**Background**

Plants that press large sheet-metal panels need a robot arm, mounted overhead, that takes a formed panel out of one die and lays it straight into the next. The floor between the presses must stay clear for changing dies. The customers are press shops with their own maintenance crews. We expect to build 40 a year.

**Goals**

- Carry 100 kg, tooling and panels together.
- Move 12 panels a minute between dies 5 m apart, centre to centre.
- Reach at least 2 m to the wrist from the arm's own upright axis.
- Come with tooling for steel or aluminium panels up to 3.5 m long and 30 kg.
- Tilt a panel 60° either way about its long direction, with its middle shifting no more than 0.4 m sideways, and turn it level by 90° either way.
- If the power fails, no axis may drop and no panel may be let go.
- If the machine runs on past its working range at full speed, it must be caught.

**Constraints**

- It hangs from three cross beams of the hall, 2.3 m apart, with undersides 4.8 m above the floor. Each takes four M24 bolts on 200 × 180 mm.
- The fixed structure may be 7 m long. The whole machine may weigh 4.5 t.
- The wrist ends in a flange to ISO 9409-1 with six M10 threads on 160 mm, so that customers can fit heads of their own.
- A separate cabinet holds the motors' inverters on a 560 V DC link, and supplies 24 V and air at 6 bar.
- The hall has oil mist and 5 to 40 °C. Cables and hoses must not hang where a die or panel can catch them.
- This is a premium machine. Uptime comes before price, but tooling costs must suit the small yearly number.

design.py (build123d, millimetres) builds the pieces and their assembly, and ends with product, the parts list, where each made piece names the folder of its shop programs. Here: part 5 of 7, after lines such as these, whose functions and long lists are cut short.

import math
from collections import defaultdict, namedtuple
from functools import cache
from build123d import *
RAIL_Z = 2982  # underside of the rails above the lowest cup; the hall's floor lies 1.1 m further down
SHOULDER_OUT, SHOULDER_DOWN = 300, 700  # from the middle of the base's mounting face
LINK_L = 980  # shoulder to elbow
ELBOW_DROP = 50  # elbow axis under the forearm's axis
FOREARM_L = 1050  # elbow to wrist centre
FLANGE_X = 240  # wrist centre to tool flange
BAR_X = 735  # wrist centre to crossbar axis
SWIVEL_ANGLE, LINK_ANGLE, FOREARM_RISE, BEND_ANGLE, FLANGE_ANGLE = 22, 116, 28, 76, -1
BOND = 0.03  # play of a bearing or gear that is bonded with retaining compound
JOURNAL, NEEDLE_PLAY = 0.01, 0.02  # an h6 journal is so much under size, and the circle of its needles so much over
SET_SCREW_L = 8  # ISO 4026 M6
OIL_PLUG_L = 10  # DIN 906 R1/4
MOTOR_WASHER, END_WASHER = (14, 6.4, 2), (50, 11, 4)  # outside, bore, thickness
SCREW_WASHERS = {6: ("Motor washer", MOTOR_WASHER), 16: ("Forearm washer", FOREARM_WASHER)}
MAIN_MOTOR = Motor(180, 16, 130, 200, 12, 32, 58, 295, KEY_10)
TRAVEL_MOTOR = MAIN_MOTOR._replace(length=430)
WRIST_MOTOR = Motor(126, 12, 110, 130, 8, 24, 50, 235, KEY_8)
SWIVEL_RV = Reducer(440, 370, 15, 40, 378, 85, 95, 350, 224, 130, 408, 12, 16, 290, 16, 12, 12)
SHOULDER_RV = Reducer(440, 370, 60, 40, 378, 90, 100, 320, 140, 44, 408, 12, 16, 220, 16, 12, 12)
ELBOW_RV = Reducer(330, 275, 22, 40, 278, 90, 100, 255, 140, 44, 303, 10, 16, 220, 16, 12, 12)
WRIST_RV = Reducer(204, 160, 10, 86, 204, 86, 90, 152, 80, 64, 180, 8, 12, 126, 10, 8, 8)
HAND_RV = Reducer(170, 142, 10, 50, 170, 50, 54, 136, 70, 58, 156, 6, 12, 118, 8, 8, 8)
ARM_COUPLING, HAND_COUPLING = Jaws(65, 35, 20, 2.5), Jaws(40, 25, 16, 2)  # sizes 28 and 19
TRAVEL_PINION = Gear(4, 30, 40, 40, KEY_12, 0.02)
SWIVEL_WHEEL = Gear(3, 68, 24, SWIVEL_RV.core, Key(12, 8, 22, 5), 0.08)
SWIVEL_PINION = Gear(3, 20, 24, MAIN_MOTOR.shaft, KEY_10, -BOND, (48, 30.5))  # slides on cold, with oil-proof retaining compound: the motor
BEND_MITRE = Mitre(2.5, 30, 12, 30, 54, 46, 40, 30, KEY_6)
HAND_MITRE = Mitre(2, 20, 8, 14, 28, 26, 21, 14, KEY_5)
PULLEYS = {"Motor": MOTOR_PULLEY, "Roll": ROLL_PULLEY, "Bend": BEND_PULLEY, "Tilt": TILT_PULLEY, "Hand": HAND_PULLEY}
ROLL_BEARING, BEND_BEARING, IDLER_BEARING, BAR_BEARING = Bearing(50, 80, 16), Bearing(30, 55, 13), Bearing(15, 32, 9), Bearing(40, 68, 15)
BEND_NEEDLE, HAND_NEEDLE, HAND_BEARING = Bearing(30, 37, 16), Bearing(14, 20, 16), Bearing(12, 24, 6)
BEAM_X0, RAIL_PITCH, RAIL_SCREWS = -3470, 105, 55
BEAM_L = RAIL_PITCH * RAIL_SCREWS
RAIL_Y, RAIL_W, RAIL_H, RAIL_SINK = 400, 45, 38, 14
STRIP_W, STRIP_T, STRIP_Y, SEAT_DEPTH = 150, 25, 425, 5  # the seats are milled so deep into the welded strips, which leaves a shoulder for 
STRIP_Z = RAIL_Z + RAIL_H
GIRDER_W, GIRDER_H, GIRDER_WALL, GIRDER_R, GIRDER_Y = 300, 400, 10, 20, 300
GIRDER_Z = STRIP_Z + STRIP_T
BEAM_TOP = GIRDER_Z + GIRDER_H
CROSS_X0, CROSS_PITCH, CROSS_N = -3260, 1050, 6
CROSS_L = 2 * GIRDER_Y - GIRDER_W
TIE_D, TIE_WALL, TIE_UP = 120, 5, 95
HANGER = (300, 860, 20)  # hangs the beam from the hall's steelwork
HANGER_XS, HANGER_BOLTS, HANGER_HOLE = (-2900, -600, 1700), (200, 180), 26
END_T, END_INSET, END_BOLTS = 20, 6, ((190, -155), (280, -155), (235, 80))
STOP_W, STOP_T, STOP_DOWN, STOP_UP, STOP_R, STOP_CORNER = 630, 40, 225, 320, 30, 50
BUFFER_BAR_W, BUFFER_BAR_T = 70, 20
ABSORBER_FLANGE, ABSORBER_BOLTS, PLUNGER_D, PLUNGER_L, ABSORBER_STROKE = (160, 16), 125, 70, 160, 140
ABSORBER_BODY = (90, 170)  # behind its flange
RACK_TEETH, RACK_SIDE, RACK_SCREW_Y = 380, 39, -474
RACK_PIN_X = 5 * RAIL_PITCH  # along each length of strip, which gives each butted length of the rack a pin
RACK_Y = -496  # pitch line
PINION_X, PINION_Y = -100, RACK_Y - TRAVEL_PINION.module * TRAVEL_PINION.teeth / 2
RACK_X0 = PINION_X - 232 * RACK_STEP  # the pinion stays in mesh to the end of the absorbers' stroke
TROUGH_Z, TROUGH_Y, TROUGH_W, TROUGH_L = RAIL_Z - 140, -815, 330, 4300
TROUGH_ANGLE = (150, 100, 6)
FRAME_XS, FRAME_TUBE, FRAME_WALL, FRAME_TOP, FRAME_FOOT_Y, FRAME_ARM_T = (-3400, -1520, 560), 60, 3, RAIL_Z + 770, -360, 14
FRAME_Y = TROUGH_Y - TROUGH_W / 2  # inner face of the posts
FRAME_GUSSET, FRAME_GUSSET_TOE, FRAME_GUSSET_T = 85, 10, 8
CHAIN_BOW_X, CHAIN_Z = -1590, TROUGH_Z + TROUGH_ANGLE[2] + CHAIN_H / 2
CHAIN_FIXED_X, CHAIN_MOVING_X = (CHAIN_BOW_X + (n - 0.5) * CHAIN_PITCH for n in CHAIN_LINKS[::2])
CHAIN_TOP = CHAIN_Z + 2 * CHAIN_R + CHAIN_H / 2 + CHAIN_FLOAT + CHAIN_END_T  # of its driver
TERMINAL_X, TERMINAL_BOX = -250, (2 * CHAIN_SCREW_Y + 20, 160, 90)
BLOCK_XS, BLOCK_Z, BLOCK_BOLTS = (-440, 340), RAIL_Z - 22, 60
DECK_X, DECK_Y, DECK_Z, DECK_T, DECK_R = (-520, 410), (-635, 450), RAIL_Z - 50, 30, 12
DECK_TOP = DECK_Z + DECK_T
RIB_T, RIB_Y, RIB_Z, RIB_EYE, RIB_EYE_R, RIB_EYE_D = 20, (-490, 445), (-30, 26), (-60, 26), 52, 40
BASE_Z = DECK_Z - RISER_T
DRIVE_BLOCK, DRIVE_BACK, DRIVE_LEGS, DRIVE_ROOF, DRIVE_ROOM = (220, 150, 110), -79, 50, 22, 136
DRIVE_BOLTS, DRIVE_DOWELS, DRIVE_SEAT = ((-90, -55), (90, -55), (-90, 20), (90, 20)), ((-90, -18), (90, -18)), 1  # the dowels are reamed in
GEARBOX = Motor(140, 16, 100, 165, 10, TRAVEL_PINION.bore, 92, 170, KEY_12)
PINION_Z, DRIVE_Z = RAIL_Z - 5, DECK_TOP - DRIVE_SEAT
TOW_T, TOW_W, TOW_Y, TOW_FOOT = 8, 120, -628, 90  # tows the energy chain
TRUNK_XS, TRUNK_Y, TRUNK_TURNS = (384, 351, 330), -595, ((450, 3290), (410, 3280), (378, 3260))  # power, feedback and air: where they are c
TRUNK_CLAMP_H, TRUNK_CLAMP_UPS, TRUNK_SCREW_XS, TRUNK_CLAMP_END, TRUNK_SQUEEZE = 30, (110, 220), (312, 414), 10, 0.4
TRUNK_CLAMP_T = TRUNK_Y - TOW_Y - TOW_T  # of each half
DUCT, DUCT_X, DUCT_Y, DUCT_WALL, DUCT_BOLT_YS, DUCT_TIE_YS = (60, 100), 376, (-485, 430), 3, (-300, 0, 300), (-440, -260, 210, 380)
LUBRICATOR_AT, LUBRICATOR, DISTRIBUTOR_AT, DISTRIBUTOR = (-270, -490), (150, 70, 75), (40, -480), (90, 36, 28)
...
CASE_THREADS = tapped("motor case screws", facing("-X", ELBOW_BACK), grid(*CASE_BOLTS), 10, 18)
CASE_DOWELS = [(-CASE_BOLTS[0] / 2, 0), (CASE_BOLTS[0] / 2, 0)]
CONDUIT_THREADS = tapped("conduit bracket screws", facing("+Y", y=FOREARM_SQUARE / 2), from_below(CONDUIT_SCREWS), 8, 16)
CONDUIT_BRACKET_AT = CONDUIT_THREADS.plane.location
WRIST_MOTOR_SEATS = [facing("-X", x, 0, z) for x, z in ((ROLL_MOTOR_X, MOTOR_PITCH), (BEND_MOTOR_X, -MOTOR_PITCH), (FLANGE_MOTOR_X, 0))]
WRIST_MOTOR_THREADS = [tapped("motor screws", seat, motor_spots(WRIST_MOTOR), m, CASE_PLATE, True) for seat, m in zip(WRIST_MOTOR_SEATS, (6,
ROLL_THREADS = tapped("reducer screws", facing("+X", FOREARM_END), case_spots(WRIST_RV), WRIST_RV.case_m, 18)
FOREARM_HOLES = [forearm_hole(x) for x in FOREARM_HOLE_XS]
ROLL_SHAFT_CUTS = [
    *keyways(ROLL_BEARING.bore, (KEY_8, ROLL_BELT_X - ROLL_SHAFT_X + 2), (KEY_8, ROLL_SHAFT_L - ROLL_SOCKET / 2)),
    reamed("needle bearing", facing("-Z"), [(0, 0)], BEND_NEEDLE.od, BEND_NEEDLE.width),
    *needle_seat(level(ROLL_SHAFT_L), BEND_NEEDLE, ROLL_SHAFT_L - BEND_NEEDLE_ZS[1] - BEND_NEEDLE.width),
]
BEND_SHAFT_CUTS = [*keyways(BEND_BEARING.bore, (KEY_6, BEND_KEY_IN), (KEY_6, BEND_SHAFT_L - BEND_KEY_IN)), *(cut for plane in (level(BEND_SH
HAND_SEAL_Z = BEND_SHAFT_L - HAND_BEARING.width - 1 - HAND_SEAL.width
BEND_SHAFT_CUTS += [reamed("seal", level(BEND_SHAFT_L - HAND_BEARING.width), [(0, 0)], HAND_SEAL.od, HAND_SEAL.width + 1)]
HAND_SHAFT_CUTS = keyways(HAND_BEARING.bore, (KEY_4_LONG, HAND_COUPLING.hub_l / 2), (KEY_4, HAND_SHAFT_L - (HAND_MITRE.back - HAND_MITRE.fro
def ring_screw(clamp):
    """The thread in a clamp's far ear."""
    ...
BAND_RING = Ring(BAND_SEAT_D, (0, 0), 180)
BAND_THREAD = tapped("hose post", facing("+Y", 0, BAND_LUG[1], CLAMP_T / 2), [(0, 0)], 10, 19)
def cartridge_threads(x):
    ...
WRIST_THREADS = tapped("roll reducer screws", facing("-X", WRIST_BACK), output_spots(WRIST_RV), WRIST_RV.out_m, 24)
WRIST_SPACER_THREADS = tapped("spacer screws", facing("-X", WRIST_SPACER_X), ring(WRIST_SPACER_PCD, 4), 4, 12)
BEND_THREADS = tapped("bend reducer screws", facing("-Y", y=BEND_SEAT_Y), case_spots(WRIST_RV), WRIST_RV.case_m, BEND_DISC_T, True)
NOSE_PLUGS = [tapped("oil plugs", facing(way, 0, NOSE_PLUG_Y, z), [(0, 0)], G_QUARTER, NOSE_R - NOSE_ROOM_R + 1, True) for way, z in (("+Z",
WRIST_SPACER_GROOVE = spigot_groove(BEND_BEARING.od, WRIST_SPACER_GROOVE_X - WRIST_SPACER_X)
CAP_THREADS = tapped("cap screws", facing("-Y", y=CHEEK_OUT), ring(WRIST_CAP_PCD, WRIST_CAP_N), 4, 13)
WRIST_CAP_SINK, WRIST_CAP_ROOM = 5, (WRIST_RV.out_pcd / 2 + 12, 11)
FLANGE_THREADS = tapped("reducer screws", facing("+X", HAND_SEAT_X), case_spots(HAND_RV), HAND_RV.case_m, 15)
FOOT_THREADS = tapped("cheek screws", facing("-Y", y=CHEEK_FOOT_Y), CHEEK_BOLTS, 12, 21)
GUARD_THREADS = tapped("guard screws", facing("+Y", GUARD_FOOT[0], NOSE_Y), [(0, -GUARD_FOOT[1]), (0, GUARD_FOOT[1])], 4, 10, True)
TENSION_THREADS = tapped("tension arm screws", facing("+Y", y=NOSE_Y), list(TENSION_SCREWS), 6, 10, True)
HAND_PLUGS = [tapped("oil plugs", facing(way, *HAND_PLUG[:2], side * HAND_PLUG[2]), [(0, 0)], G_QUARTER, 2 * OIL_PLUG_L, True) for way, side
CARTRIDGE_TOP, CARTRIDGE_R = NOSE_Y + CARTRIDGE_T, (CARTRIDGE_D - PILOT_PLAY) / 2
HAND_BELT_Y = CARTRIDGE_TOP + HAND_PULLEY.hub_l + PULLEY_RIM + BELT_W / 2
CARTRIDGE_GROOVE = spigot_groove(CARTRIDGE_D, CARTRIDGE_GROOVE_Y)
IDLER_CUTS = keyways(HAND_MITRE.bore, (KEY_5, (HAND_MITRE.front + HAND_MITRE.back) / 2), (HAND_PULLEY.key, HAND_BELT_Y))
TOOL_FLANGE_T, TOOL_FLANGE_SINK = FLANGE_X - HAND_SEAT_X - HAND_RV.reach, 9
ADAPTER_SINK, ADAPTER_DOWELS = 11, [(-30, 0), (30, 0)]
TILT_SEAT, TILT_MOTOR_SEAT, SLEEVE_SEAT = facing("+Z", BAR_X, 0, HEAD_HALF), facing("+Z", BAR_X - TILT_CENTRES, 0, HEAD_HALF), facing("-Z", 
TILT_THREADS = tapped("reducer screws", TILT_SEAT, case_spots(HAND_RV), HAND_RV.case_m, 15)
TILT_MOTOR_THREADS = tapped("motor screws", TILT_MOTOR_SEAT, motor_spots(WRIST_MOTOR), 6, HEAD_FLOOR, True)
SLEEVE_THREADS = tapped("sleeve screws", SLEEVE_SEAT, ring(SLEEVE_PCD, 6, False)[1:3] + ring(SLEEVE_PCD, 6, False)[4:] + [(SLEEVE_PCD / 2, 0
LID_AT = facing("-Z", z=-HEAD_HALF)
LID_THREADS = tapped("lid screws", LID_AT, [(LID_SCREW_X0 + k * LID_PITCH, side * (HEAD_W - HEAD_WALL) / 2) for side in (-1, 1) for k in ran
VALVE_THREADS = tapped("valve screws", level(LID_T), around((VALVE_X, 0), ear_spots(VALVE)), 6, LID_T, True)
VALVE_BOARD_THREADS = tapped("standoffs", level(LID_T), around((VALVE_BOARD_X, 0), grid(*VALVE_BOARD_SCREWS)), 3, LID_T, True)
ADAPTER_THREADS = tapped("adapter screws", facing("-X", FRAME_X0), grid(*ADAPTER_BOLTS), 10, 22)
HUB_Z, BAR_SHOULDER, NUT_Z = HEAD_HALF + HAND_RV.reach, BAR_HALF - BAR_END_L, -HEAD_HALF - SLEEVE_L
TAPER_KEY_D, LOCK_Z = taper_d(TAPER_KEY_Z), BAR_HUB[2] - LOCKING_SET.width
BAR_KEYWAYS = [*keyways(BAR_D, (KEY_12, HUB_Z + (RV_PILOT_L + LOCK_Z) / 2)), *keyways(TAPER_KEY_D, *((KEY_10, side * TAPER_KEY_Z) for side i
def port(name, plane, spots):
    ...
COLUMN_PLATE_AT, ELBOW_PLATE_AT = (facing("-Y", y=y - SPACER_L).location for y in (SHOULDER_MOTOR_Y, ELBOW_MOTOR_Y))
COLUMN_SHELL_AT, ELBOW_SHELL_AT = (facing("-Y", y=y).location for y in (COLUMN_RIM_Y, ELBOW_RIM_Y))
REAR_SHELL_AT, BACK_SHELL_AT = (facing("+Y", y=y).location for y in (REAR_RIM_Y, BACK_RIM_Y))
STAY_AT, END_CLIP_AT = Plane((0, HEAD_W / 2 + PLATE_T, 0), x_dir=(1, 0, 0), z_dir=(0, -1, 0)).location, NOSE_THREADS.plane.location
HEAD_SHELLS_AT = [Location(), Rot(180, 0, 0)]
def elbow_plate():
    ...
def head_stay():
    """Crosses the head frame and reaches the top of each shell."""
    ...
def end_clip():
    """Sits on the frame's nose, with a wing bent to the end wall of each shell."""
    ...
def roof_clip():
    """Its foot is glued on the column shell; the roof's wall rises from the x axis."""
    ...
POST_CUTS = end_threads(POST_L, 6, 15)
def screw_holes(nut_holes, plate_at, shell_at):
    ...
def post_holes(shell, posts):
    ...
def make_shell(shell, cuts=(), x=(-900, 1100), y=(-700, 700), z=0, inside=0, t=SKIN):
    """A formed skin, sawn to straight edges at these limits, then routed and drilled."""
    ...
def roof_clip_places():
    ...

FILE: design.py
def roof_cuts():
    gap = Pocket("gap for the column", level(ROOF_SHELL.height + 1), outline(span(ROOF_GAP[:2], (ROOF_GAP[2], ROOF_EDGE_Y + 65)), 60), SKIN + 2)
    return [gap, *(holes_over(roof_clip().holes[0], place) for place in roof_clip_places())]


def make_roof():
    return make_shell(ROOF_SHELL, roof_cuts(), y=(-700, ROOF_EDGE_Y), z=ROOF_SEAM)


REAR_SHELL_CUTS = [post_holes(REAR_SHELL, COLUMN_POSTS)]


def make_rear_shell():
    return make_shell(REAR_SHELL, REAR_SHELL_CUTS, (-700, REAR_EDGES[0]), (-REAR_EDGES[1], 400))


def elbow_shell_cuts(side):
    """Above the seam for 1, below it for -1; the seam forks toward the back."""
    x0, x1, back = *SEAM_FORK[:2], ELBOW_SHELL.rim[0][0]
    edge, wide = SEAM_Z + side * SEAM_W / 2, SEAM_FORK[2 if side > 0 else 3]
    away = edge - side * 30
    fork = [(back - 20, away), (x0 + (x0 - x1) * 30 / abs(wide - edge), away), (x1, wide, 40), (back - 20, wide)]
    nuts = [holes for holes, (_, near) in zip(elbow_plate().holes, ELBOW_TABS) if side * (near[1] - SEAM_Z) > 0]
    return [Pocket("fork of the seam", level(ELBOW_SHELL.height), outline(fork[::side]), 95), *screw_holes(nuts, ELBOW_PLATE_AT, ELBOW_SHELL_AT)]


def make_upper_elbow_shell():
    return make_shell(ELBOW_SHELL, elbow_shell_cuts(1), y=(SEAM_Z + SEAM_W / 2, 700))


def make_lower_elbow_shell():
    return make_shell(ELBOW_SHELL, elbow_shell_cuts(-1), y=(-700, SEAM_Z - SEAM_W / 2))


def make_elbow_liner():
    """Is glued behind the seam, and makes the two white shells one cover."""
    return make_shell(ELBOW_SHELL, y=LINER_Z, inside=SKIN, t=LINER_T)


def across_from(shell, wall, plane):
    """The plane, leaned to stand square to the router's cutter while the shell lies on that wall."""
    up = -walls_of(shell)[wall].z_dir
    return Plane(plane.origin, x_dir=plane.x_dir - up * plane.x_dir.dot(up), z_dir=up)


def slot(d, a, b):
    with BuildSketch() as sketch:
        SlotCenterPoint(((a[0] + b[0]) / 2, (a[1] + b[1]) / 2), b, d)
    return sketch.sketch


def back_shell_cuts(upper):
    """The upper half lifts off the hose, and the lower one drops off the harness."""
    top, front, hose = level(BACK_SHELL.height + 1), facing("+X", 365), HOSE_EXIT[0] - BACK_RIM_Y
    r, side = FOREARM_R[0] + FOREARM_GAP, -1 if upper else 1
    forearm = outline([(-15 * side, -25), (r * side, -25), (r * side, r - BACK_RIM_Y, r), (-15 * side, r - BACK_RIM_Y)][::side])
    cuts = [Pocket("way for the reducer", top, disc(REDUCER_WAY, (0, ELBOW_DROP)), 12), Pocket("slot for the forearm", front, forearm, 75)]
    if upper:
        return [*cuts, Pocket("slot for the hose", front, slot(HOSE_D + 8, (-HOSE_EXIT[1], hose), (-FOREARM_R[0], hose)), 75), post_holes(BACK_SHELL, ELBOW_POSTS)]
    return [Pocket("way for the harness", top, outline(span(*BACK_NOTCH), 30), BACK_NOTCH_DEPTH), Pocket("way for the guide tubes", top, outline(span(*GUIDE_WAY[:2]), 15), GUIDE_WAY[2]), *cuts, *screw_holes(elbow_plate().holes[len(ELBOW_TABS) : -1], ELBOW_PLATE_AT, BACK_SHELL_AT)]


def make_upper_back_shell(upper=True):
    back = BACK_SHELL.rim[0][0] + SKIN / 2  # a flat to stand on while it is routed
    return make_shell(BACK_SHELL, back_shell_cuts(upper), (back, 1100), (-700, -BACK_SEAM / 2) if upper else (BACK_SEAM / 2, 700))


def make_lower_back_shell():
    return make_upper_back_shell(False)


def head_shell_cuts(number):
    """0 is the shell that the hose enters."""
    rear, half = HEAD_SHELL.rim[0][0], HEAD_SHELL.rim[2][1]
    x0, x1, low, corner = HEAD_NOTCH
    fork = [(rear - 25, -20), (HEAD_FORK[0] + 25, -20), (HEAD_FORK[0] + 25, HEAD_SEAM - 5), (rear + 30, HEAD_FORK[1], 40), (rear - 25, HEAD_FORK[1])]
    cuts = [Pocket("way for the coupler", level(low + 80), outline(span((x0, x1), (20 - half, half - 20)), 12), 80)]
    for way, side in (("-Y", 1), ("+Y", -1)):
        plane = across_from(HEAD_SHELL, 1 + side, facing(way, y=-side * (half + 2)))
        for name, corners, r in (("forked seam", fork, 0), ("notch for the coupler", span((x0, x1 + 60), (low, low + 130)), corner)):
            cuts.append(Pocket(name, plane, outline([(x, side * z, *more) for x, z, *more in corners][::side], r), 46))
    behind = across_from(HEAD_SHELL, 1, facing("-X", rear - 2))
    cuts.append(Pocket("way for the wrist", behind, merged([disc(HEAD_NECK_D), oblong((2 * half + 50, HEAD_FORK[1] + 25), 0, (0, (25 - HEAD_FORK[1]) / 2))]), 44))
    if number == 0:
        cuts.append(Pocket("slot for the hose", behind.offset(-15), slot(HOSE_D + 8, (0, 4 - HEAD_HOSE_Z), (0, 10 - HEAD_NECK_D / 2)), 42))
    at = HEAD_SHELLS_AT[number]
    return cuts + screw_holes([head_stay().holes[number]], STAY_AT, at) + screw_holes([end_clip().holes[number]], END_CLIP_AT, at)


def make_upper_head_shell(number=0):
    return make_shell(HEAD_SHELL, head_shell_cuts(number), z=HEAD_SEAM)


def make_lower_head_shell():
    return make_upper_head_shell(1)


# ================================================================ where everything stands, in the order of assembly
places, bodies, joins, fasteners = defaultdict(list), defaultdict(list), [], {}
X, Y, Z = Vector(1, 0, 0), Vector(0, 1, 0), Vector(0, 0, 1)


def located(at):
    return at.location if isinstance(at, Plane) else at


def point(at, *local):
    return tuple(round(v, 3) for v in (located(at) * Pos(*local)).position)


def heading(at, local=Z):
    return tuple(round(v, 6) for v in (located(at) * Pos(local)).position - located(at).position)


def copy_of(name, body, at):
    places[name].append(located(at))
    bodies[body].append(f"{name}-{len(places[name])}")
    return bodies[body][-1]


def copies(name, piece):
    return [at * piece for at in places[name]]

class Build:
    """The steps of one bench or of the whole robot; a way is given in the frame that the bench is laid out in."""

    def __init__(self, frame=Location(), body="frame", name=None):
        self.frame, self.body, self.name, self.steps = located(frame), body, name, []

    def bench(self, name, frame=Location(), body=None):
        return Build(self.frame * located(frame), body or self.body, name)

    def step(self, labels, way=None, travel=0, **more):
        if way is not None:
            more |= {"from": heading(self.frame, Vector(way)), "travel": travel}
        self.steps.append({"put": labels, **more})

    def put(self, name, at=Location(), way=None, travel=0, body=None, join=None, **more):
        label = copy_of(name, body or self.body, self.frame * located(at))
        self.step([label], way, travel, **more)
        if join:
            joins.extend([label, other, join[0]] for other in join[1:])
        return label

    def several(self, name, ats, way, travel, body=None, join=None):
        labels = [copy_of(name, body or self.body, self.frame * located(at)) for at in ats]
        self.step(labels, way, travel)
        if join:
            joins.extend([label, other, join[0]] for label in labels for other in join[1:])
        return labels

    def unit(self, parts, way=None, travel=0):
        """The parts of one bought unit, as (name, body, place)."""
        labels = [copy_of(name, body, self.frame * located(at)) for name, body, at in parts]
        self.step(labels, way, travel)
        return labels

    def fit(self, bench, way, travel):
        self.steps.append({"group": bench.name, "steps": bench.steps})
        self.step(["@" + bench.name], way, travel)

    def path(self, *moves):
        return [[round(v * Vector(move).length, 3) for v in heading(self.frame, Vector(move).normalized())] for move in moves]

    def screws(self, threads, grip, length, at=Location(), body=None, head="Screw", aside=0, sink=0, washer=False):
        """Class 10.9 with thread locker, 12.9 in the reducers' rings. Into a piece's tapped holes, through so much of what lies on it; aside: from so far outside their ring; sink: depth of their counterbores."""
        name, plane = f"{head} M{threads.d}x{length}", Plane(located(at) * threads.plane.location).offset(grip)
        fasteners[name] = {"bought": f"{'ISO4762' if head == 'Screw' else 'ISO7380'} M{threads.d}x{length}"}
        seats = [moved(plane, *spot) for spot in threads.spots]
        if washer:
            kind, (_, _, t) = SCREW_WASHERS[threads.d]
            self.several(kind, seats, plane.z_dir, length, body)
            seats = [seat.offset(t) for seat in seats]
        if aside:
            return [self.put(name, seat, body=body, path=self.path(plane.z_dir * (length + sink + 2), (seat.origin - plane.origin).normalized() * aside)) for seat in seats]
        return self.several(name, seats, plane.z_dir, length + 2, body)

    def dowels(self, into, plane, spots, d, length, at=Location(), body=None, through=0, number=1):
        """Pressed halfway into a piece, through so much of what lies on it."""
        name, plane = f"Dowel {d}x{length}", Plane(located(at) * plane.location).offset(-length / 2)
        fasteners[name] = {"bought": f"ISO2338 {d}x{length}"}
        return self.several(name, [moved(plane, *spot) for spot in spots], plane.z_dir, length + through, body, ("press", f"{into}-{number}"))

    def key(self, keyway, at, body=None, then=None):
        name, plane = f"Key {keyway.key.w}x{keyway.key.length}", Plane(located(at) * keyway.plane.location).offset(-keyway.key.sunk)
        if then:
            return self.put(name, plane, body=body, path=self.path(plane.z_dir * (keyway.key.sunk + 1), then))
        return self.put(name, plane, plane.z_dir, keyway.key.h + 2, body)

    def set_screw(self, thread, at, shaft_d, body=None):
        """Its tip bears on the shaft."""
        plane = Plane(located(at) * thread.plane.location).offset(thread.plane.origin.X + shaft_d / 2 + SET_SCREW_L)
        self.put(f"Set screw M6x{SET_SCREW_L}", plane, plane.z_dir, thread.depth + 2, body)

    def pulley(self, kind, at, way, travel, body=None, under=BOND):
        """Keyed, and lined up with its belt by a set screw; the shaft is so much under size."""
        self.put(f"{kind} pulley", at, way, travel, body)
        self.set_screw(pulley_thread(PULLEYS[kind]), at, PULLEYS[kind].bore - under, body)

    def hub(self, name, at, body):
        """Of a coupling; it is keyed, and held by a set screw."""
        jaws, bore, _ = COUPLING_HUBS[name]
        self.put(name, at, heading(at), jaws.hub_l + 5, body)
        self.set_screw(coupling_thread(jaws, bore), at, bore, body)

    def o_ring(self, name, groove, at, way, travel, body=None):
        """Is greased, and stretched or laid into its groove."""
        self.put(name, located(at) * groove.plane.offset(-groove.depth / 2).location, way, travel, body)

    def plugs(self, ports):
        for port in ports:
            self.put("Oil plug", port.plane, port.plane.z_dir, OIL_PLUG_L + 2)

    def trunk_grip(self, name, threads, grips, at, way):
        """A plate on two spacers, with a split bush round each trunk."""
        self.several("Spacer", [moved(threads.plane, *spot) for spot in threads.spots], way, 400)
        self.put(name, at, way, 400)
        self.screws(threads, SPACER_L + CONDUIT_T, 60)
        for kind, spot in zip(("Power", "Feedback"), grips):
            self.put(f"{kind} trunk bush", at * Pos(*spot), way, 30)

    def sheet(self, name, sheet, at=Location(), way=None, travel=0, join=None):
        """A bent plate, with a clinch nut pressed in behind each hole of its tabs."""
        bench = self.bench(f"{name.lower()} {len(places[name]) + 1}", at)
        label = bench.put(name)
        for holes in sheet.holes[: len(sheet.tabs)]:
            bench.several("Clinch nut", [flipped(moved(holes.plane, *spot, -sheet.t)) for spot in holes.spots], -holes.plane.z_dir, 6, join=("press", label))
        if join:
            joins.append([label, join[1], join[0]])
        return self.fit(bench, way, travel) if way is not None else bench

    def shell_screws(self, rows, at):
        """Each bears on a sleeve, which leaves the plastic free of its preload."""
        for holes in rows:
            plane = Plane(located(at) * holes.plane.location).offset(SKIN)
            self.several("Cover sleeve", [moved(plane, *spot) for spot in holes.spots], plane.z_dir, SKIN + 2)
            self.screws(holes._replace(d=6), SKIN + COVER_SLEEVE[2], 16, at, head="Button screw")

    def bearing(self, name, at, outer, inner, way=None, travel=0):
        return self.unit([(f"{name} outer ring", outer, at), (f"{name} inner ring", inner, at)], way, travel)

    def motor(self, kind, at, rotor, turn=0, way=None, travel=0):
        fixed = [(f"{kind} motor {part}", self.body, at) for part in ("stator", "brake", "encoder")]
        return self.unit([*fixed, (f"{kind} motor rotor", rotor, located(at) * Rot(0, 0, turn))], way, travel)

    def reducer(self, name, at, case, carrier, shaft, way=None, travel=0, turns=(0, 0)):
        at = located(at)
        return self.unit([(f"{name} reducer case", case, at), (f"{name} reducer carrier", carrier, at * Rot(0, 0, turns[0])), (f"{name} reducer input", shaft, at * Rot(0, 0, turns[1]))], way, travel)


def aim(origin, z_dir, x_dir, turn=0):
    return Plane(origin, x_dir=x_dir, z_dir=z_dir).location * Rot(0, 0, turn)


def half_step(gear):
    return 180 / gear.teeth


BASE_AT = Pos(0, 0, BASE_Z)
COLUMN_AT = Pos(0, 0, BASE_Z - SHOULDER_DOWN) * Rot(0, 0, SWIVEL_ANGLE)
LINK_AT = COLUMN_AT * Pos(SHOULDER_OUT, 0, 0) * Rot(0, LINK_ANGLE, 0)
ELBOW_TURN = -FOREARM_RISE - LINK_ANGLE
ARM_AT = LINK_AT * Pos(LINK_L, 0, 0) * Rot(0, ELBOW_TURN, 0) * Pos(0, 0, ELBOW_DROP)
WRIST_AT = ARM_AT * Pos(FOREARM_L, 0, 0)
HAND_AT = WRIST_AT * Rot(0, BEND_ANGLE, 0)
HEAD_AT = HAND_AT * Rot(FLANGE_ANGLE, 0, 0)
BAR_AT = HEAD_AT * Pos(BAR_X, 0, 0)
TOOLING_AT = [BAR_AT, BAR_AT * Rot(180, 0, 0)]
BEAM_ENDS = [Pos(BEAM_X0 + BEAM_L / 2, 0, GIRDER_Z + GIRDER_H / 2) * Rot(0, 0, turn) * facing("+X", BEAM_L / 2).location for turn in (0, 180)]
DECK_AT = Pos(0, 0, DECK_Z)
PANEL_PLATE_AT = BASE_AT * PANEL_SEAT.offset(PANEL_T).location
DRIVE_AT = Pos(PINION_X, PINION_Y, DRIVE_Z)
GEARBOX_AT = DRIVE_AT * facing("-Z", z=DRIVE_BLOCK[2]).location
TRAVEL_MOTOR_AT = GEARBOX_AT * Pos(0, 0, -GEARBOX.length)
SWIVEL_MOTOR_AT = aim(SWIVEL_SEAT.origin, Z, -X)
SHOULDER_MOTOR_AT, ELBOW_MOTOR_AT = aim((SHOULDER_OUT, SHOULDER_MOTOR_Y, 0), Y, -Z), aim((0, ELBOW_MOTOR_Y, -ELBOW_DROP), Y, Z)
WRIST_MOTORS_AT = [aim(seat.origin, X, -Y) for seat in WRIST_MOTOR_SEATS]
TILT_MOTOR_AT = aim(TILT_MOTOR_SEAT.origin, -Z, -X)
BAND_AT = aim((FOREARM_END - BAND_SEAT_L, 0, 0), X, Y, HOSE_LEAN)
HOSE_POST_AT = BAND_AT * BAND_THREAD.plane.location
HOSE_HOLDER_AT = HOSE_POST_AT * Pos(0, 0, HOSE_POST_L) * Rot(0, 0, 90)
IDLER_AT, CROSS_AT = (aim((x, 0, 0), Y, X) for x in (0, CROSS_SHAFT_X))
ROLLER_STUD_AT = IDLER_AT * Pos(*ROLLER_AT, ROLLER_Z)


def build_beam(hall):
    middle, tube = GIRDER_Z + GIRDER_H / 2, FRAME_TUBE / 2
    near = hall.put("Girder", facing("+X", BEAM_X0, -GIRDER_Y, middle))
    cross = hall.several("Cross member", [aim((CROSS_X0 + k * CROSS_PITCH, -CROSS_L / 2, GIRDER_Z + GIRDER_R + GIRDER_W / 2), Y, Z) for k in range(CROSS_N)], Y, 400, join=("weld", near))
    hall.put("Tie tube", facing("+X", CROSS_X0 + 3 * CROSS_PITCH + GIRDER_H / 2, 0, GIRDER_Z + TIE_UP), -Z, 300, join=("weld", *cross[3:5]))
    far = hall.put("Girder", facing("+X", BEAM_X0, GIRDER_Y, middle), Y, 400, join=("weld", *cross))
    for name, side, girder in (("Rack strip", -1, near), ("Rail strip", 1, far)):
        before = []
        for x in STRIP_XS:
            before = [hall.put(name, Pos(x, side * STRIP_Y, STRIP_Z), -Z, 100, join=("weld", girder, *before))]
    for end in BEAM_ENDS:
        hall.put("End plate", end, heading(end), 100, join=("weld", near, far))
    for x in HANGER_XS:
        plate = hall.put("Hanger", Pos(x, 0, BEAM_TOP), Z, 100, join=("weld", near, far))
        hall.several("Packing tube", [Pos(x + u, v, BEAM_TOP + HANGER[2]) for u, v in grid(*HANGER_BOLTS)], Z, 300, join=("weld", plate))
    for x in FRAME_XS:
        foot = hall.put("Frame foot", Pos(x, FRAME_FOOT_Y, BEAM_TOP), Z, 100, join=("weld", near))
        bar = hall.put("Frame bar", aim((x, FRAME_Y, FRAME_TOP - tube), Y, X), Z, 100, join=("weld", foot))
        post = hall.put("Frame post", Pos(x, FRAME_Y - tube, TROUGH_Z - FRAME_ARM_T), -Y, 100, join=("weld", bar))
        hall.put("Frame arm", Pos(x, FRAME_Y, TROUGH_Z - FRAME_ARM_T), -Z, 100, join=("weld", post))
        hall.put("Frame gusset", facing("+X", x - FRAME_GUSSET_T / 2, FRAME_Y, FRAME_TOP - FRAME_TUBE), Y, 100, join=("weld", post, bar))
    for side, threads in zip((-1, 1), (RACK_STRIP_CUTS[0], RAIL_THREADS)):
        hall.put("Rail", Pos(BEAM_X0, side * RAIL_Y, RAIL_Z), -Z, 200)
        hall.screws(threads._replace(spots=RAIL_SPOTS), RAIL_H - RAIL_SINK, 40, Pos(BEAM_X0, side * STRIP_Y, STRIP_Z))
    hall.put("Rack", Pos(RACK_X0, RACK_Y, STRIP_Z), -Z, 200)
    hall.screws(RACK_THREADS._replace(spots=RACK_SPOTS), RACK_SIDE - RACK_SINK, 50, Pos(RACK_X0, -STRIP_Y, STRIP_Z))
    for number, x in enumerate(STRIP_XS, 1):
        hall.dowels("Rack strip", RACK_THREADS.plane, [(RACK_PIN_X, 0)], 8, 40, Pos(x, -STRIP_Y, STRIP_Z), through=RACK_SIDE, number=number)


def build_carriage(hall):
    bench = hall.bench("carriage", body="carriage")
    plate = bench.put("Deck", DECK_AT)
    bench.several("Riser", [BASE_AT * Rot(0, 0, turn) for turn in (0, 180)], -Z, 100, join=("weld", plate))
    for x, way in ((DECK_X[0] - RIB_T, -X), (DECK_X[1], X)):
        bench.put("Deck rib", facing("+X", x, 0, DECK_Z), way, 100, join=("weld", plate))
    blocks = [Pos(*at, RAIL_Z) for at in BLOCK_PLACES]
    bench.several("Runner block", blocks, Z, 100)
    for block in blocks:
        bench.screws(BLOCK_THREADS, BLOCK_Z - DECK_Z - BLOCK_SINK, 30, block)
    hall.fit(bench, X, BEAM_X0 + BEAM_L - DECK_X[0] + 100)

    drive = hall.bench("travel drive", body="carriage")
    drive.put("Drive block", DRIVE_AT)
    drive.unit([("Gearbox case", "carriage", GEARBOX_AT), ("Gearbox output", "travel pinion", GEARBOX_AT * Rot(0, 0, 90)), ("Gearbox input", "travel rotor", GEARBOX_AT)], Z, 120)
    drive.screws(GEARBOX_SEAT, GEARBOX.flange, 35, DRIVE_AT, aside=100)
    drive.put("Travel pinion", Pos(PINION_X, PINION_Y, PINION_Z) * Rot(0, 0, -90), -Z, 100, "travel pinion", ("press", "Gearbox output-1"))
    drive.put("End washer", facing("-Z", PINION_X, PINION_Y, PINION_Z), -Z, 50, "travel pinion")
    drive.screws(GEARBOX_END, PINION_SEAT + TRAVEL_PINION.width - GEARBOX.shaft_l + END_WASHER[2], 25, GEARBOX_AT, "travel pinion")
    hall.fit(drive, -Y, 250)
    mount = Build(body="carriage")
    mount.screws(DRIVE_BLOCK_CUTS[2], DECK_T - DRIVE_SEAT, 55, DRIVE_AT)
    mount.dowels("Drive block", DRIVE_BLOCK_CUTS[3].plane, DRIVE_BLOCK_CUTS[3].spots, 12, 32, DRIVE_AT, through=DECK_T)
    mount.motor("Travel", TRAVEL_MOTOR_AT, "travel rotor", way=Z, travel=600)
    mount.screws(GEARBOX_THREADS, TRAVEL_MOTOR.flange, 35, GEARBOX_AT)
    mount.several("Limit switch", [Pos(x, LIMIT_Y, DECK_Z) for x in LIMIT_XS], -Z, LIMIT_L + 5)
    tow, tow_at = mount.bench("tow arm"), facing("-Y", CHAIN_MOVING_X, TOW_Y + TOW_T, DECK_TOP)
    tow.put("Tow arm", tow_at)
    for way in ("-Y", "+Y"):
        tow.several("Trunk clamp", [facing(way, 0, TRUNK_Y, DECK_TOP + up) for up in TRUNK_CLAMP_UPS], Y, 40)
    tow.screws(TRUNK_THREADS, 2 * TRUNK_CLAMP_T, 60, tow_at, washer=True)
    mount.fit(tow, -Y, 200)
    mount.screws(TOW_THREADS, TOW_T, 20, DECK_AT)
    mount.put("Lubricator", facing("-Z", *LUBRICATOR_AT, DECK_Z), -Z, 200)
    mount.put("Oil distributor", facing("-Z", *DISTRIBUTOR_AT, DECK_Z), -Z, 200)
    mount.screws(LUBE_THREADS, EAR_T, 16, DECK_AT)
    mount.put("Service duct", Pos(DUCT_X, 0, DECK_Z), -Z, 200)
    mount.screws(DUCT_THREADS, DUCT_WALL, 16, DECK_AT)
    for y, way in zip(DUCT_Y, (-Y, Y)):
        mount.put("Duct edge", aim((DUCT_X, y, DECK_Z - DUCT[1] / 2), way, X), way, END_PLUG_L + 2, join=("press", "Service duct-1"))
    hall.steps += mount.steps

    for k, end in enumerate(BEAM_ENDS):
        stop = hall.bench(f"stop {k + 1}", end * Pos(0, 0, END_T))
        stop.put("Stop plate")
        for spot in BUFFER_SPOTS:
            stop.unit([(f"Shock absorber {part}", "frame", facing("-Z", *spot)) for part in ("body", "plunger")], -Z, ABSORBER_BODY[1] + 10)
        stop.screws(ABSORBER_THREADS, ABSORBER_FLANGE[1], 35)
        stop.put("Buffer bar", Pos(0, BUFFER_SPOTS[0][1], -PLUNGER_L - BUFFER_BAR_T), -Z, 100)
        stop.several("Buffer", [facing("-Z", *spot, -PLUNGER_L - BUFFER_BAR_T) for spot in BUFFER_SPOTS], -Z, 100)
        hall.fit(stop, heading(end), 400)
        hall.screws(END_THREADS, STOP_T, 60, end)
    sides = [Pos(BEAM_X0, FRAME_Y, TROUGH_Z), Pos(BEAM_X0 + TROUGH_L, FRAME_Y + TROUGH_W, TROUGH_Z) * Rot(0, 0, 180)]
    for inner, name in enumerate(("Outer trough side", "Inner trough side")):
        hall.put(name, sides[inner], -X, TROUGH_L + 100)
        hall.screws(trough_cuts(inner)[0], FRAME_ARM_T, 20, sides[inner])
    hall.put("Terminal box", Pos(TERMINAL_X, TROUGH_Y, TROUGH_Z + TROUGH_ANGLE[2]) * Rot(0, 0, 90), Z, 900)
    for inner, side in enumerate(sides):
        hall.screws(trough_cuts(inner)[2], EAR_T, 12, side)
    chain, driver = Pos(CHAIN_BOW_X, TROUGH_Y, CHAIN_Z), Pos(CHAIN_MOVING_X, TROUGH_Y, CHAIN_TOP)
    hall.unit([("Energy chain", "frame", chain), ("Chain driver", "carriage", driver)], -X, 4000)
    hall.screws(CHAIN_THREADS, TROUGH_ANGLE[2], 20, chain)
    hall.screws(DRIVER_THREADS, TOW_T, 20, driver, "carriage")


def build_base(robot):
    robot.put("Base", BASE_AT)
    panel = robot.bench("base panel", BASE_AT * PANEL_SEAT.location)
    panel.put("Base panel")
    panel.put("Air bulkhead", Pos(*BULKHEAD_AT, PANEL_T), Z, 40)
    for (name, plug), threads in zip(PLUGS.items(), PLUG_THREADS):
        panel.put(f"{name} base", Pos(*plug.at, PANEL_T), Z, 40)
        panel.screws(threads, PLUG_FLANGE_T, 10)
    standoffs = [facing("-Z", *spot).location for spot in BRAKE_BOARD_THREADS.spots]
    panel.several("Standoff", standoffs, -Z, 20)
    panel.put("Brake board", Pos(0, BRAKE_BOARD_Y, -STANDOFF_L - BOARD_T), -Z, 30)
    for standoff in standoffs:
        panel.screws(STANDOFF_THREAD, BOARD_T, 6, standoff)
    robot.fit(panel, -Z, 100)
    robot.screws(PANEL_THREADS, PANEL_T, 12, BASE_AT)

    swivel = BASE_AT * BASE_SEAT.location
    drive = robot.bench("swivel reducer")
    drive.reducer("Swivel", swivel, "carriage", "column", "swivel input", turns=(-SWIVEL_ANGLE, -SWIVEL_ANGLE))
    drive.dowels("Swivel reducer carrier", facing("-Z", z=COLUMN_TOP), output_dowel(SWIVEL_RV), SWIVEL_RV.dowel, 32, COLUMN_AT, "column")
    robot.fit(drive, -Z, 200)
    robot.screws(SWIVEL_THREADS, SWIVEL_RV.flange, 60, BASE_AT)
    robot.put("Swivel wheel", COLUMN_AT * Pos(0, 0, COLUMN_TOP - SWIVEL_GEAR_DOWN - SWIVEL_WHEEL.width), -Z, 100, "swivel input", ("press", "Swivel reducer input-1"))
    column = robot.bench("column", COLUMN_AT, "column")
    column.put("Column")
    column.put("Cable pipe", Pos(0, 0, COLUMN_TOP - SLAB_T), Z, 100, join=("press", "Column-1"))
    column.plugs(SWIVEL_PLUGS)
    robot.fit(column, -Z, 300)
    robot.put("Swivel seal", swivel * Pos(0, 0, -SWIVEL_RV.sink), Z, 100, "swivel input", ("press", "Swivel reducer input-1"))
    robot.put("Pipe bush", COLUMN_AT * Pos(0, 0, COLUMN_TOP - SLAB_T + PIPE_L), Z, PIPE_BUSH[1] + 2, "column", ("press", "Cable pipe-1"))
    base = Build(BASE_AT, "carriage")
    base.trunk_grip("Base trunk plate", BASE_GRIP_THREADS, BASE_GRIPS, Pos(0, 0, BASE_FLOOR - BASE_H + SPACER_L), Z)
    robot.steps += base.steps


def build_joint_drive(bench, name, rv, cuts, motor_at, turn):
    """The reducer and the motor of the shoulder or the elbow; each gets its hub first, and the two plug together."""
    rotor, shaft_end = f"{name.lower()} rotor", motor_at * Pos(0, 0, MAIN_MOTOR.shaft_l)
    drive = bench.bench(f"{name.lower()} reducer")
    drive.reducer(name, cuts[0].plane, bench.body, "link", rotor, turns=(turn, -90 * heading(motor_at, X)[2]))
    drive.hub("Arm coupling hub", shaft_end * Pos(0, 0, ARM_COUPLING.gap) * Rot(180, 0, 0), rotor)
    bench.fit(drive, Y, 400)
    bench.screws(cuts[0], rv.flange, 60)
    motor = bench.bench(f"{name.lower()} motor")
    motor.motor("Main", motor_at, rotor)
    motor.hub("Arm coupling hub", shaft_end, rotor)
    motor.put("Arm coupling spider", shaft_end, Y, ARM_COUPLING.gap, rotor)
    bench.fit(motor, -Y, 300)
    bench.screws(cuts[1], MAIN_MOTOR.flange, 35)


def build_column(column):
    column.screws(COLUMN_THREADS, SWIVEL_RV.sink + SWIVEL_RV.reach, 140)
    column.o_ring("Swivel motor O-ring", SWIVEL_GROOVE, Location(), -Z, 20)
    motor, turn = column.bench("swivel motor"), half_step(SWIVEL_PINION)
    rotor = motor.motor("Main", SWIVEL_MOTOR_AT, "swivel rotor", turn)[-1]
    motor.put("Swivel pinion", SWIVEL_MOTOR_AT * Rot(0, 0, turn) * Pos(0, 0, MAIN_MOTOR.shaft_l - SWIVEL_PINION.width), Z, MAIN_MOTOR.shaft_l, "swivel rotor", ("glue", rotor))
    column.fit(motor, -Z, 600)
    column.screws(SWIVEL_MOTOR_THREADS, MAIN_MOTOR.flange, 35)
    column.trunk_grip("Column trunk plate", COLUMN_GRIP_THREADS, COLUMN_GRIPS, Pos(0, 0, COLUMN_TOP - SLAB_T - SPACER_L - CONDUIT_T), -Z)
    build_joint_drive(column, "Shoulder", SHOULDER_RV, SHOULDER_CUTS, SHOULDER_MOTOR_AT, LINK_ANGLE)


def post_places(posts):
    return [Pos(*spot, -POST_L) for spot in posts]


def build_plate(bench, name, sheet, at, posts, motor_at, rib_x):
    """A cover plate with its ribs, nuts and posts; the ribs frame the motor's window."""
    plate, (x, y, _) = bench.sheet(name, sheet, at), point(at.inverse() * motor_at)
    low, high = sorted(y + heading(motor_at, X)[2] * row for row in RIB_ROWS)
    long = plate.several("Long rib", [Pos(rib_x, row, PLATE_T) for row in (low, high)], Z, 100, join=("weld", f"{name}-1"))
    plate.several("Cross rib", [Pos(x + side * CROSS_RIB_X, low + PLATE_RIB[0] / 2, PLATE_T) * Rot(0, 0, 90) for side in (-1, 1)], Z, 100, join=("weld", f"{name}-1", *long))
    plate.several("Post", post_places(posts), -Z, 50)
    for stand in post_places(posts):
        plate.screws(POST_CUTS[0], PLATE_T, 16, stand)
    return plate


def fit_plate(bench, plate, threads):
    """On four spacers round a main motor."""
    bench.several("Spacer", [moved(threads.plane, *spot) for spot in threads.spots], -Y, 400)
    bench.fit(plate, -Y, 700)
    bench.screws(threads, SPACER_L + PLATE_T, 60)


def build_inner_shafts(tube, tube_at, bar_at):
    """The hand shaft in the bend shaft; each is located by a ball bearing right behind its mitre gear."""
    shaft = tube.put("Bend shaft", tube_at)
    for z, way in zip(HAND_NEEDLE_ZS, (-X, X)):
        tube.put("Small needle bearing", tube_at * Pos(0, 0, z), way, HAND_NEEDLE_IN + 20, join=("press", shaft))
    tube.put("Hand seal", tube_at * Pos(0, 0, HAND_SEAL_Z), X, 20, join=("press", shaft))
    bar = tube.put("Hand shaft", bar_at, X, HAND_SHAFT_L + 50, "hand shaft")
    front = tube.bearing("Hand bearing", tube_at * Pos(0, 0, BEND_SHAFT_L - HAND_BEARING.width), "bend shaft", "hand shaft", X, 40)
    rear = tube.bearing("Hand bearing", tube_at, "bend shaft", "hand shaft", -X, 50)  # the shaft floats in this one
    tube.put("Circlip", facing("+X", BEND_BEARING_X - CIRCLIP[1]), X, 120)
    rings = tube.bearing("Bend bearing", facing("+X", BEND_BEARING_X), "wrist", "bend shaft", X, 120)
    joins.extend([[front[0], shaft, "press"], [front[1], bar, "glue"], [rear[0], shaft, "press"], [rings[1], shaft, "glue"]])
    tube.put("Gear sleeve", facing("+X", BEND_BEARING_X + BEND_BEARING.width), X, 100)
    tube.key(BEND_SHAFT_CUTS[1], tube_at)
    tube.put("Gear shim", facing("+X", -BEND_MITRE.front), X, 30, "hand shaft")
    tube.key(HAND_SHAFT_CUTS[1], bar_at, "hand shaft")
    return shaft, bar

def build_wrist(wrist):
    """The wrist housing with the roll reducer and the two inner shafts."""
    phase = 180 - BEND_ANGLE + half_step(HAND_MITRE)
    tube_at, bar_at = aim((BEND_SHAFT_X - FOREARM_L, 0, 0), X, -Y), aim((HAND_SHAFT_X - FOREARM_L, 0, 0), X, Y, -phase)
    wrist.put("Wrist housing")
    wrist.plugs(NOSE_PLUGS)
    tube = wrist.bench("inner shafts", body="bend shaft")
    shaft, bar = build_inner_shafts(tube, tube_at, bar_at)
    wrist.fit(tube, -X, 220)
    wrist.put("Bearing shim", facing("+X", BEND_BEARING_X - BEARING_SHIM[2]), -X, HAND_SHAFT_L)
    spacer = wrist.bench("wrist spacer")
    sleeve = spacer.put("Wrist spacer", facing("+X", WRIST_SPACER_X))
    spacer.put("Wrist seal", facing("+X", WRIST_SEAL_X), X, 20, join=("press", sleeve))
    spacer.o_ring("Spacer O-ring", WRIST_SPACER_GROOVE, facing("+X", WRIST_SPACER_X), X, 30)
    wrist.fit(spacer, -X, HAND_SHAFT_L)
    wrist.screws(WRIST_SPACER_THREADS, WRIST_SPACER_T, 16)
    drive, seat = wrist.bench("roll reducer"), facing("+X", FOREARM_END - FOREARM_L)
    drive.reducer("Roll", seat, "arm", "wrist", "roll shaft")
    drive.dowels("Roll reducer carrier", level(WRIST_RV.reach), output_dowel(WRIST_RV), WRIST_RV.dowel, 20, seat)
    wrist.fit(drive, -X, HAND_SHAFT_L)
    wrist.screws(WRIST_THREADS, WRIST_RV.sink + WRIST_RV.reach, 120)
    wrist.put("Bend mitre gear", aim((0, 0, 0), -X, -Y), body="bend shaft", join=("glue", shaft), path=wrist.path(X * (BEND_MITRE.back - HAND_MITRE.front + 0.5), -Y * 150))
    wrist.put("Hand drive gear", aim((0, 0, 0), -X, Y, phase), body="hand shaft", join=("glue", bar), path=wrist.path(X * (HAND_MITRE.back - HAND_MITRE.front + 0.5), -Y * 150))
    return Pos(FOREARM_L, 0, 0) * tube_at, Pos(FOREARM_L, 0, 0) * bar_at


def build_cartridge(bench, at, housing, shaft, turn=0):
    """A short shaft in two bearings, with a mitre gear at one end and a pulley at the other."""
    cartridge = bench.bench(shaft, at, shaft)
    sleeve = cartridge.put("Cartridge", Rot(0, 0, turn), body=housing)
    cartridge.put("Idler seal", facing("-Z", z=IDLER_SEAL_Y), -Z, 30, housing, ("press", sleeve))
    cartridge.o_ring("Cartridge O-ring", CARTRIDGE_GROOVE, Location(), -Z, 40, housing)
    spindle = cartridge.put("Idler shaft", Location(), Z, 100)
    for z, way in ((HAND_MITRE.back, -Z), (CARTRIDGE_TOP - IDLER_BEARING.width, Z)):
        outer, inner = cartridge.bearing("Idler bearing", Pos(0, 0, z), housing, shaft, way, 40)
        joins.extend([[outer, sleeve, "press"], [inner, spindle, "glue"]])
    for keyway in IDLER_CUTS:
        cartridge.key(keyway, Location())
    cartridge.put("Hand mitre gear", Location(), -Z, 30, join=("glue", spindle))
    cartridge.pulley("Hand", Pos(0, 0, HAND_BELT_Y), Z, 40)
    bench.fit(cartridge, Y, 100)


def build_hand(hand):
    """Bend reducer, cheek, flange housing and tool flange, laid out in the hand's frame."""
    wrist = Rot(0, -BEND_ANGLE, 0)
    seat = wrist * BEND_THREADS.plane.location
    drive, turn = hand.bench("bend reducer"), 180 + half_step(BEND_MITRE)
    shaft = drive.reducer("Bend", seat, "wrist", "hand", "bend input", turns=(-BEND_ANGLE, turn))[-1]
    drive.dowels("Bend reducer carrier", facing("-Y", y=CHEEK_Y), output_dowel(WRIST_RV), WRIST_RV.dowel, 20)
    drive.o_ring("Bend reducer O-ring", case_groove(WRIST_RV), seat, Y, 60, "wrist")
    drive.put("Bend mitre gear", seat * Pos(0, 0, BEND_SEAT_Y) * Rot(0, 0, turn), Y, 50, "bend input", ("glue", shaft))
    hand.fit(drive, -Y, 150)
    hand.screws(BEND_THREADS, case_grip(WRIST_RV), 90, wrist, "wrist")
    hand.put("Cheek", Location(), -Y, 150)
    hand.screws(output_threads(WRIST_RV), CHEEK_T, 45, facing("-Y", y=BEND_SEAT_Y))
    hand.put("Wrist cap", CAP_THREADS.plane, -Y, 50)
    hand.screws(CAP_THREADS, WRIST_CAP_H - WRIST_CAP_SINK, 20)
    hand.dowels("Cheek", facing("+Y", y=CHEEK_FOOT_Y), CHEEK_DOWELS, 12, 32)
    hand.put("Flange housing", Location(), Y, 250)
    hand.screws(FOOT_THREADS, CHEEK_FOOT_Y - CHEEK_SEAT_Y, 80)
    hand.plugs(HAND_PLUGS)
    drive, turn = hand.bench("flange reducer"), half_step(HAND_MITRE)
    shaft = drive.reducer("Flange", FLANGE_THREADS.plane, "hand", "head", "flange input", turns=(FLANGE_ANGLE, turn))[-1]
    output = FLANGE_THREADS.plane.location * Rot(0, 0, FLANGE_ANGLE)
    drive.dowels("Flange reducer carrier", level(HAND_RV.reach), output_dowel(HAND_RV), HAND_RV.dowel, 20, output, "head")
    drive.o_ring("Flange reducer O-ring", case_groove(HAND_RV), FLANGE_THREADS.plane, -X, 60)
    drive.put("Hand mitre gear", facing("+X", CROSS_SHAFT_X).location * Rot(0, 0, turn), -X, 50, "flange input", ("glue", shaft))
    hand.fit(drive, X, 120)
    hand.screws(FLANGE_THREADS, case_grip(HAND_RV), 55)
    build_cartridge(hand, IDLER_AT, "wrist", "idler", -BEND_ANGLE)
    hand.screws(cartridge_threads(0), CARTRIDGE_T, 14, wrist, "wrist")
    build_cartridge(hand, CROSS_AT, "hand", "cross shaft")
    hand.screws(cartridge_threads(CROSS_SHAFT_X), CARTRIDGE_T, 14)
    hand.put("Hand belt", IDLER_AT * Pos(0, 0, HAND_BELT_Y), Y, 40)
    tensioner = hand.bench("tensioner")
    tensioner.put("Tension arm", IDLER_AT * Pos(0, 0, NOSE_Y))
    tensioner.unit([("Tension roller stud", "hand", ROLLER_STUD_AT), ("Tension roller", "tension roller", ROLLER_STUD_AT)], Y, 20)
    hand.fit(tensioner, -Z, 60)
    hand.screws(TENSION_THREADS, TENSION_ARM_T, 16, head="Button screw")
    hand.put("Belt guard", IDLER_AT * Pos(0, 0, NOSE_Y), Y, 60)
    hand.screws(GUARD_THREADS, GUARD_FOOT_H, 25)
    hand.put("Tool flange", output * Pos(0, 0, HAND_RV.reach), X, 50, "head")
    hand.screws(output_threads(HAND_RV), TOOL_FLANGE_T - TOOL_FLANGE_SINK, 30, output, "head")


def build_arm(arm):
    housing = arm.put("Elbow housing")
    build_joint_drive(arm, "Elbow", ELBOW_RV, ELBOW_CUTS, ELBOW_MOTOR_AT, -ELBOW_TURN)
    rings = arm.bearing("Roll bearing", facing("+X", ELBOW_BACK), "arm", "roll shaft", -X, 40)
    arm.put("Forearm", Location(), X, 50)
    arm.screws(FOREARM_THREADS, FOREARM_FLANGE_T, 60, washer=True)
    for hole in FOREARM_HOLES:
        arm.put(f"Set screw M6x{SET_SCREW_L}", hole.plane.offset(-0.5), hole.plane.z_dir, SET_SCREW_L + 2)
    arm.put("Hose band", BAND_AT, X, 70, join=("clamp", "Forearm-1"))
    arm.screws(ring_screw(BAND_RING), (EAR[1] + SLIT) / 2, 25, BAND_AT)
    arm.put("Hose post", HOSE_POST_AT, heading(HOSE_POST_AT), 40)
    arm.put("Post collar", HOSE_POST_AT * Pos(0, 0, POST_PIN_Z), heading(HOSE_POST_AT), HOSE_POST_L)
    arm.dowels("Hose post", facing("+X", z=POST_PIN_Z), [(0, 0)], 6, 60, HOSE_POST_AT)
    arm.put("Hose holder", HOSE_HOLDER_AT, heading(HOSE_POST_AT), 40)
    roll_at = facing("+X", ROLL_SHAFT_X)
    tube = arm.bench("roll shaft", body="roll shaft")
    shaft = tube.put("Roll shaft", roll_at)
    for z, way in zip(BEND_NEEDLE_ZS, (-X, X)):
        tube.put("Large needle bearing", roll_at.offset(z), way, z + 20, join=("press", shaft))
    tube.key(ROLL_SHAFT_CUTS[1], roll_at)
    arm.fit(tube, X, ROLL_SHAFT_L + 50)
    joins.extend([[rings[0], housing, "glue"], [rings[1], shaft, "glue"]])
    wrist = arm.bench("wrist", Pos(FOREARM_L, 0, 0), "wrist")
    bend_at, bar_at = build_wrist(wrist)
    arm.fit(wrist, X, HAND_SHAFT_L)
    arm.screws(ROLL_THREADS, case_grip(WRIST_RV), 90, aside=100, sink=WRIST_RV.flange - case_grip(WRIST_RV))
    hand = Build(HAND_AT, "hand")
    build_hand(hand)
    arm.steps += hand.steps

    arm.key(ROLL_SHAFT_CUTS[0], roll_at, "roll shaft")
    arm.pulley("Roll", facing("-X", ROLL_BELT_X), -X, 120, "roll shaft")
    arm.key(BEND_SHAFT_CUTS[0], bend_at, "bend shaft")
    arm.pulley("Bend", aim((BEND_BELT_X, 0, 0), X, -Y), -X, 80, "bend shaft", JOURNAL)
    arm.key(HAND_SHAFT_CUTS[0], bar_at, "hand shaft")
    arm.put("Hand coupling hub", bar_at * Rot(180, 0, 0), -X, HAND_COUPLING.hub_l + 5, "hand shaft", ("clamp", "Hand shaft-1"))
    arm.screws(HUB_THREAD, HUB_GRIP, 16, bar_at * Rot(180, 0, 0), "hand shaft")
    arm.dowels("Elbow housing", CASE_THREADS.plane, CASE_DOWELS, 8, 20)
    arm.put("Motor case", Location(), -X, 200)
    arm.screws(CASE_THREADS, CASE_FLANGE[2], 30)
    for name, at, threads, x, way in zip(("roll", "bend"), WRIST_MOTORS_AT, WRIST_MOTOR_THREADS, (ROLL_BELT_X, BEND_BELT_X), (Z, -Z)):
        motor = arm.bench(f"{name} motor")
        motor.motor("Wrist", at, f"{name} rotor")
        motor.pulley("Motor", at * Pos(0, 0, x - at.position.X), X, 50, f"{name} rotor", 0)
        arm.fit(motor, -X, 200)
        arm.screws(threads, WRIST_MOTOR.flange, 25, washer=True)
        arm.put("Wrist belt", aim((x, 0, 0), X, way), in_place="wound")  # is endless: it is hung on before the case, and the motor hooks into it
    motor, shaft_end = arm.bench("flange motor"), bar_at * Pos(0, 0, -HAND_COUPLING.gap)
    motor.motor("Wrist", WRIST_MOTORS_AT[2], "hand shaft", BEND_ANGLE - half_step(HAND_MITRE))
    motor.hub("Motor coupling hub", shaft_end, "hand shaft")
    motor.put("Hand coupling spider", shaft_end, X, HAND_COUPLING.gap, "hand shaft")
    arm.fit(motor, -X, 250)
    arm.screws(WRIST_MOTOR_THREADS[2], WRIST_MOTOR.flange, 25)

    guide = arm.bench("conduit guide", CONDUIT_BRACKET_AT)
    bracket, sizes = guide.put("Conduit bracket"), list(zip(("Large", "Small"), from_below(GUIDE_SPOTS)))
    tubes = [guide.put(f"{size} guide tube", Pos(*spot, CONDUIT_T), Z, 30, join=("weld", bracket)) for size, spot in sizes]
    for (size, spot), tube in zip(sizes, tubes):
        guide.put(f"{size} conduit bush", facing("-Z", *spot), -Z, GUIDE_BUSH_L + 2, join=("press", tube))
        guide.put(f"{size} conduit bush", Pos(*spot, CONDUIT_T + GUIDE_L), Z, GUIDE_BUSH_L + 2, join=("press", tube))
    arm.fit(guide, Y, 100)
    arm.screws(CONDUIT_THREADS, CONDUIT_T, 20)
    plate, retractor = build_plate(arm, "Elbow plate", elbow_plate(), ELBOW_PLATE_AT, ELBOW_POSTS, ELBOW_MOTOR_AT, ELBOW_RIB_X), ELBOW_PLATE_AT.inverse() * Pos(0, *HOSE_EXIT)
    plate.put("Hose retractor", retractor, -Z, 50)
    plate.screws(RETRACTOR_THREADS, PLATE_T, 16, retractor)
    fit_plate(arm, plate, ELBOW_CUTS[2])
    arm.put("Upper back shell", BACK_SHELL_AT, Z, 300)
    for post in post_places(ELBOW_POSTS):
        arm.shell_screws(POST_CUTS[1:], ELBOW_PLATE_AT * post)
    arm.put("Lower back shell", BACK_SHELL_AT, -Z, 300)
    arm.shell_screws(elbow_plate().holes[len(ELBOW_TABS) : -1], ELBOW_PLATE_AT)


def build_link(link):
    for x in (0, LINK_L):
        hub, rv = facing("+Y", x, REDUCER_Y), SHOULDER_RV
        if x:
            arm = Build(ARM_AT, "arm", "arm")
            build_arm(arm)
            arm.dowels("Elbow reducer carrier", level(rv.reach), output_dowel(rv), rv.dowel, 32, ARM_AT.inverse() * LINK_AT * hub.location, "link")
            link.fit(arm, -Y, 30)
        else:
            link.dowels("Shoulder reducer carrier", level(rv.reach), output_dowel(rv), rv.dowel, 32, hub)
            link.put("Link", Location(), Y, 100)
            link.put("Earth lug", EARTH_THREAD.plane, Y, 200)
            link.put("Toothed washer", EARTH_THREAD.plane.offset(LUG_T), Y, 200)
            link.screws(EARTH_THREAD, LUG_T + WASHER_T, 12)
        link.screws(output_threads(rv), HUB_FLOOR, 55, hub)
        threads = link_hub_cuts(x)[0]
        link.put("Link cap", threads.plane, Y, 30)
        link.screws(threads, LINK_CAP_T, 12, head="Button screw")
        link.put("Grommet", threads.plane, Y, 30)


def build_head(head):
    head.put("Head frame")
    adapter_at = facing("+X", FLANGE_X)
    head.dowels("Head frame", ADAPTER_THREADS.plane, ADAPTER_DOWELS, 8, 20)
    head.put("Head adapter", adapter_at, -X, 40)
    head.screws(ADAPTER_THREADS, ADAPTER_T - ADAPTER_SINK, 30)
    drive = head.bench("tilt reducer")
    drive.reducer("Tilt", TILT_SEAT, "head", "bar", "tilt input")
    drive.pulley("Tilt", Pos(BAR_X, 0, TILT_BELT_Z), -Z, 50, "tilt input", 0)
    head.fit(drive, Z, 80)
    head.screws(TILT_THREADS, case_grip(HAND_RV), 55)
    motor = head.bench("tilt motor")
    motor.motor("Wrist", TILT_MOTOR_AT, "tilt rotor")
    motor.pulley("Motor", TILT_MOTOR_AT * Pos(0, 0, HEAD_HALF - TILT_BELT_Z), -Z, 50, "tilt rotor", 0)
    head.fit(motor, Z, 80)
    head.screws(TILT_MOTOR_THREADS, WRIST_MOTOR.flange, 25, washer=True)
    head.put("Tilt belt", Pos(BAR_X - TILT_CENTRES, 0, TILT_BELT_Z), in_place="wound")  # is endless: it is hung on from the open side before the motor is tightened

    bar = head.bench("bar", Pos(BAR_X, 0, 0), "bar")
    shaft = bar.put("Bar shaft")
    sleeve = bar.put("Bar sleeve", facing("-Z", z=-HEAD_HALF), -Z, 270, "head")
    outer, inner = bar.bearing("Bar bearing", Pos(0, 0, NUT_Z), "head", "bar", -Z, 90)
    joins.extend([[outer, sleeve, "press"], [inner, shaft, "press"]])
    bar.put("Bar nut", facing("-Z", z=NUT_Z), -Z, 80)
    head.fit(bar, -Z, 360)
    head.screws(SLEEVE_THREADS, SLEEVE_FLANGE_T, 30)
    head.key(BAR_KEYWAYS[0], Pos(BAR_X, 0, 0), "bar")
    hub = head.put("Bar hub", Pos(BAR_X, 0, HUB_Z), Z, 220, "bar")
    head.dowels("Tilt reducer carrier", level(HAND_RV.reach), output_dowel(HAND_RV), HAND_RV.dowel, 20, TILT_SEAT, "bar")
    head.screws(output_threads(HAND_RV), BAR_HUB[1], 25, TILT_SEAT, "bar")
    head.put("Locking set", Pos(BAR_X, 0, HUB_Z + LOCK_Z), Z, 220, "bar", ("press", shaft, hub))

    lid = head.bench("head lid", LID_AT)
    lid.put("Head lid")
    standoffs = [moved(VALVE_BOARD_THREADS.plane, *spot) for spot in VALVE_BOARD_THREADS.spots]
    lid.several("Standoff", standoffs, Z, 20)
    lid.put("Valve board", Pos(VALVE_BOARD_X, 0, LID_T + STANDOFF_L), Z, 30)
    for standoff in standoffs:
        lid.screws(STANDOFF_THREAD, BOARD_T, 6, standoff)
    lid.put("Valve block", Pos(VALVE_X, 0, LID_T), Z, 30)
    lid.screws(VALVE_THREADS, EAR_T, 16)
    head.fit(lid, -Z, 300)
    head.screws(LID_THREADS, LID_T, 20)


def stalk_places(side, z, length, lean, cup):
    """The clamp on its tube, the stalk on the clamp, and the holder at the stalk's far end."""
    clamp = Pos(TUBE_X, side * TUBE_Y, z) * Rot(90 - 90 * side, 0, 0) * Pos(0, 0, -CLAMP_T / 2)
    stalk = Pos(TUBE_X, side * (TUBE_Y + CLAMP_SIDE + FRICTION_SHIM[1] + STALK_FLAT / 2), z) * Rot(0, lean, 0)
    return clamp, stalk, stalk * Pos(0, side * STALK_FLAT / 2, length) * Rot(0, -lean - cup, 0) * Rot(90 - 90 * side, 0, 0)


def fittings(bench, ports, at):
    plane = Plane(located(at) * ports.plane.location)
    return bench.several("Air fitting", [moved(plane, *spot).location * Rot(0, 0, 30) for spot in ports.spots], plane.z_dir, 30)
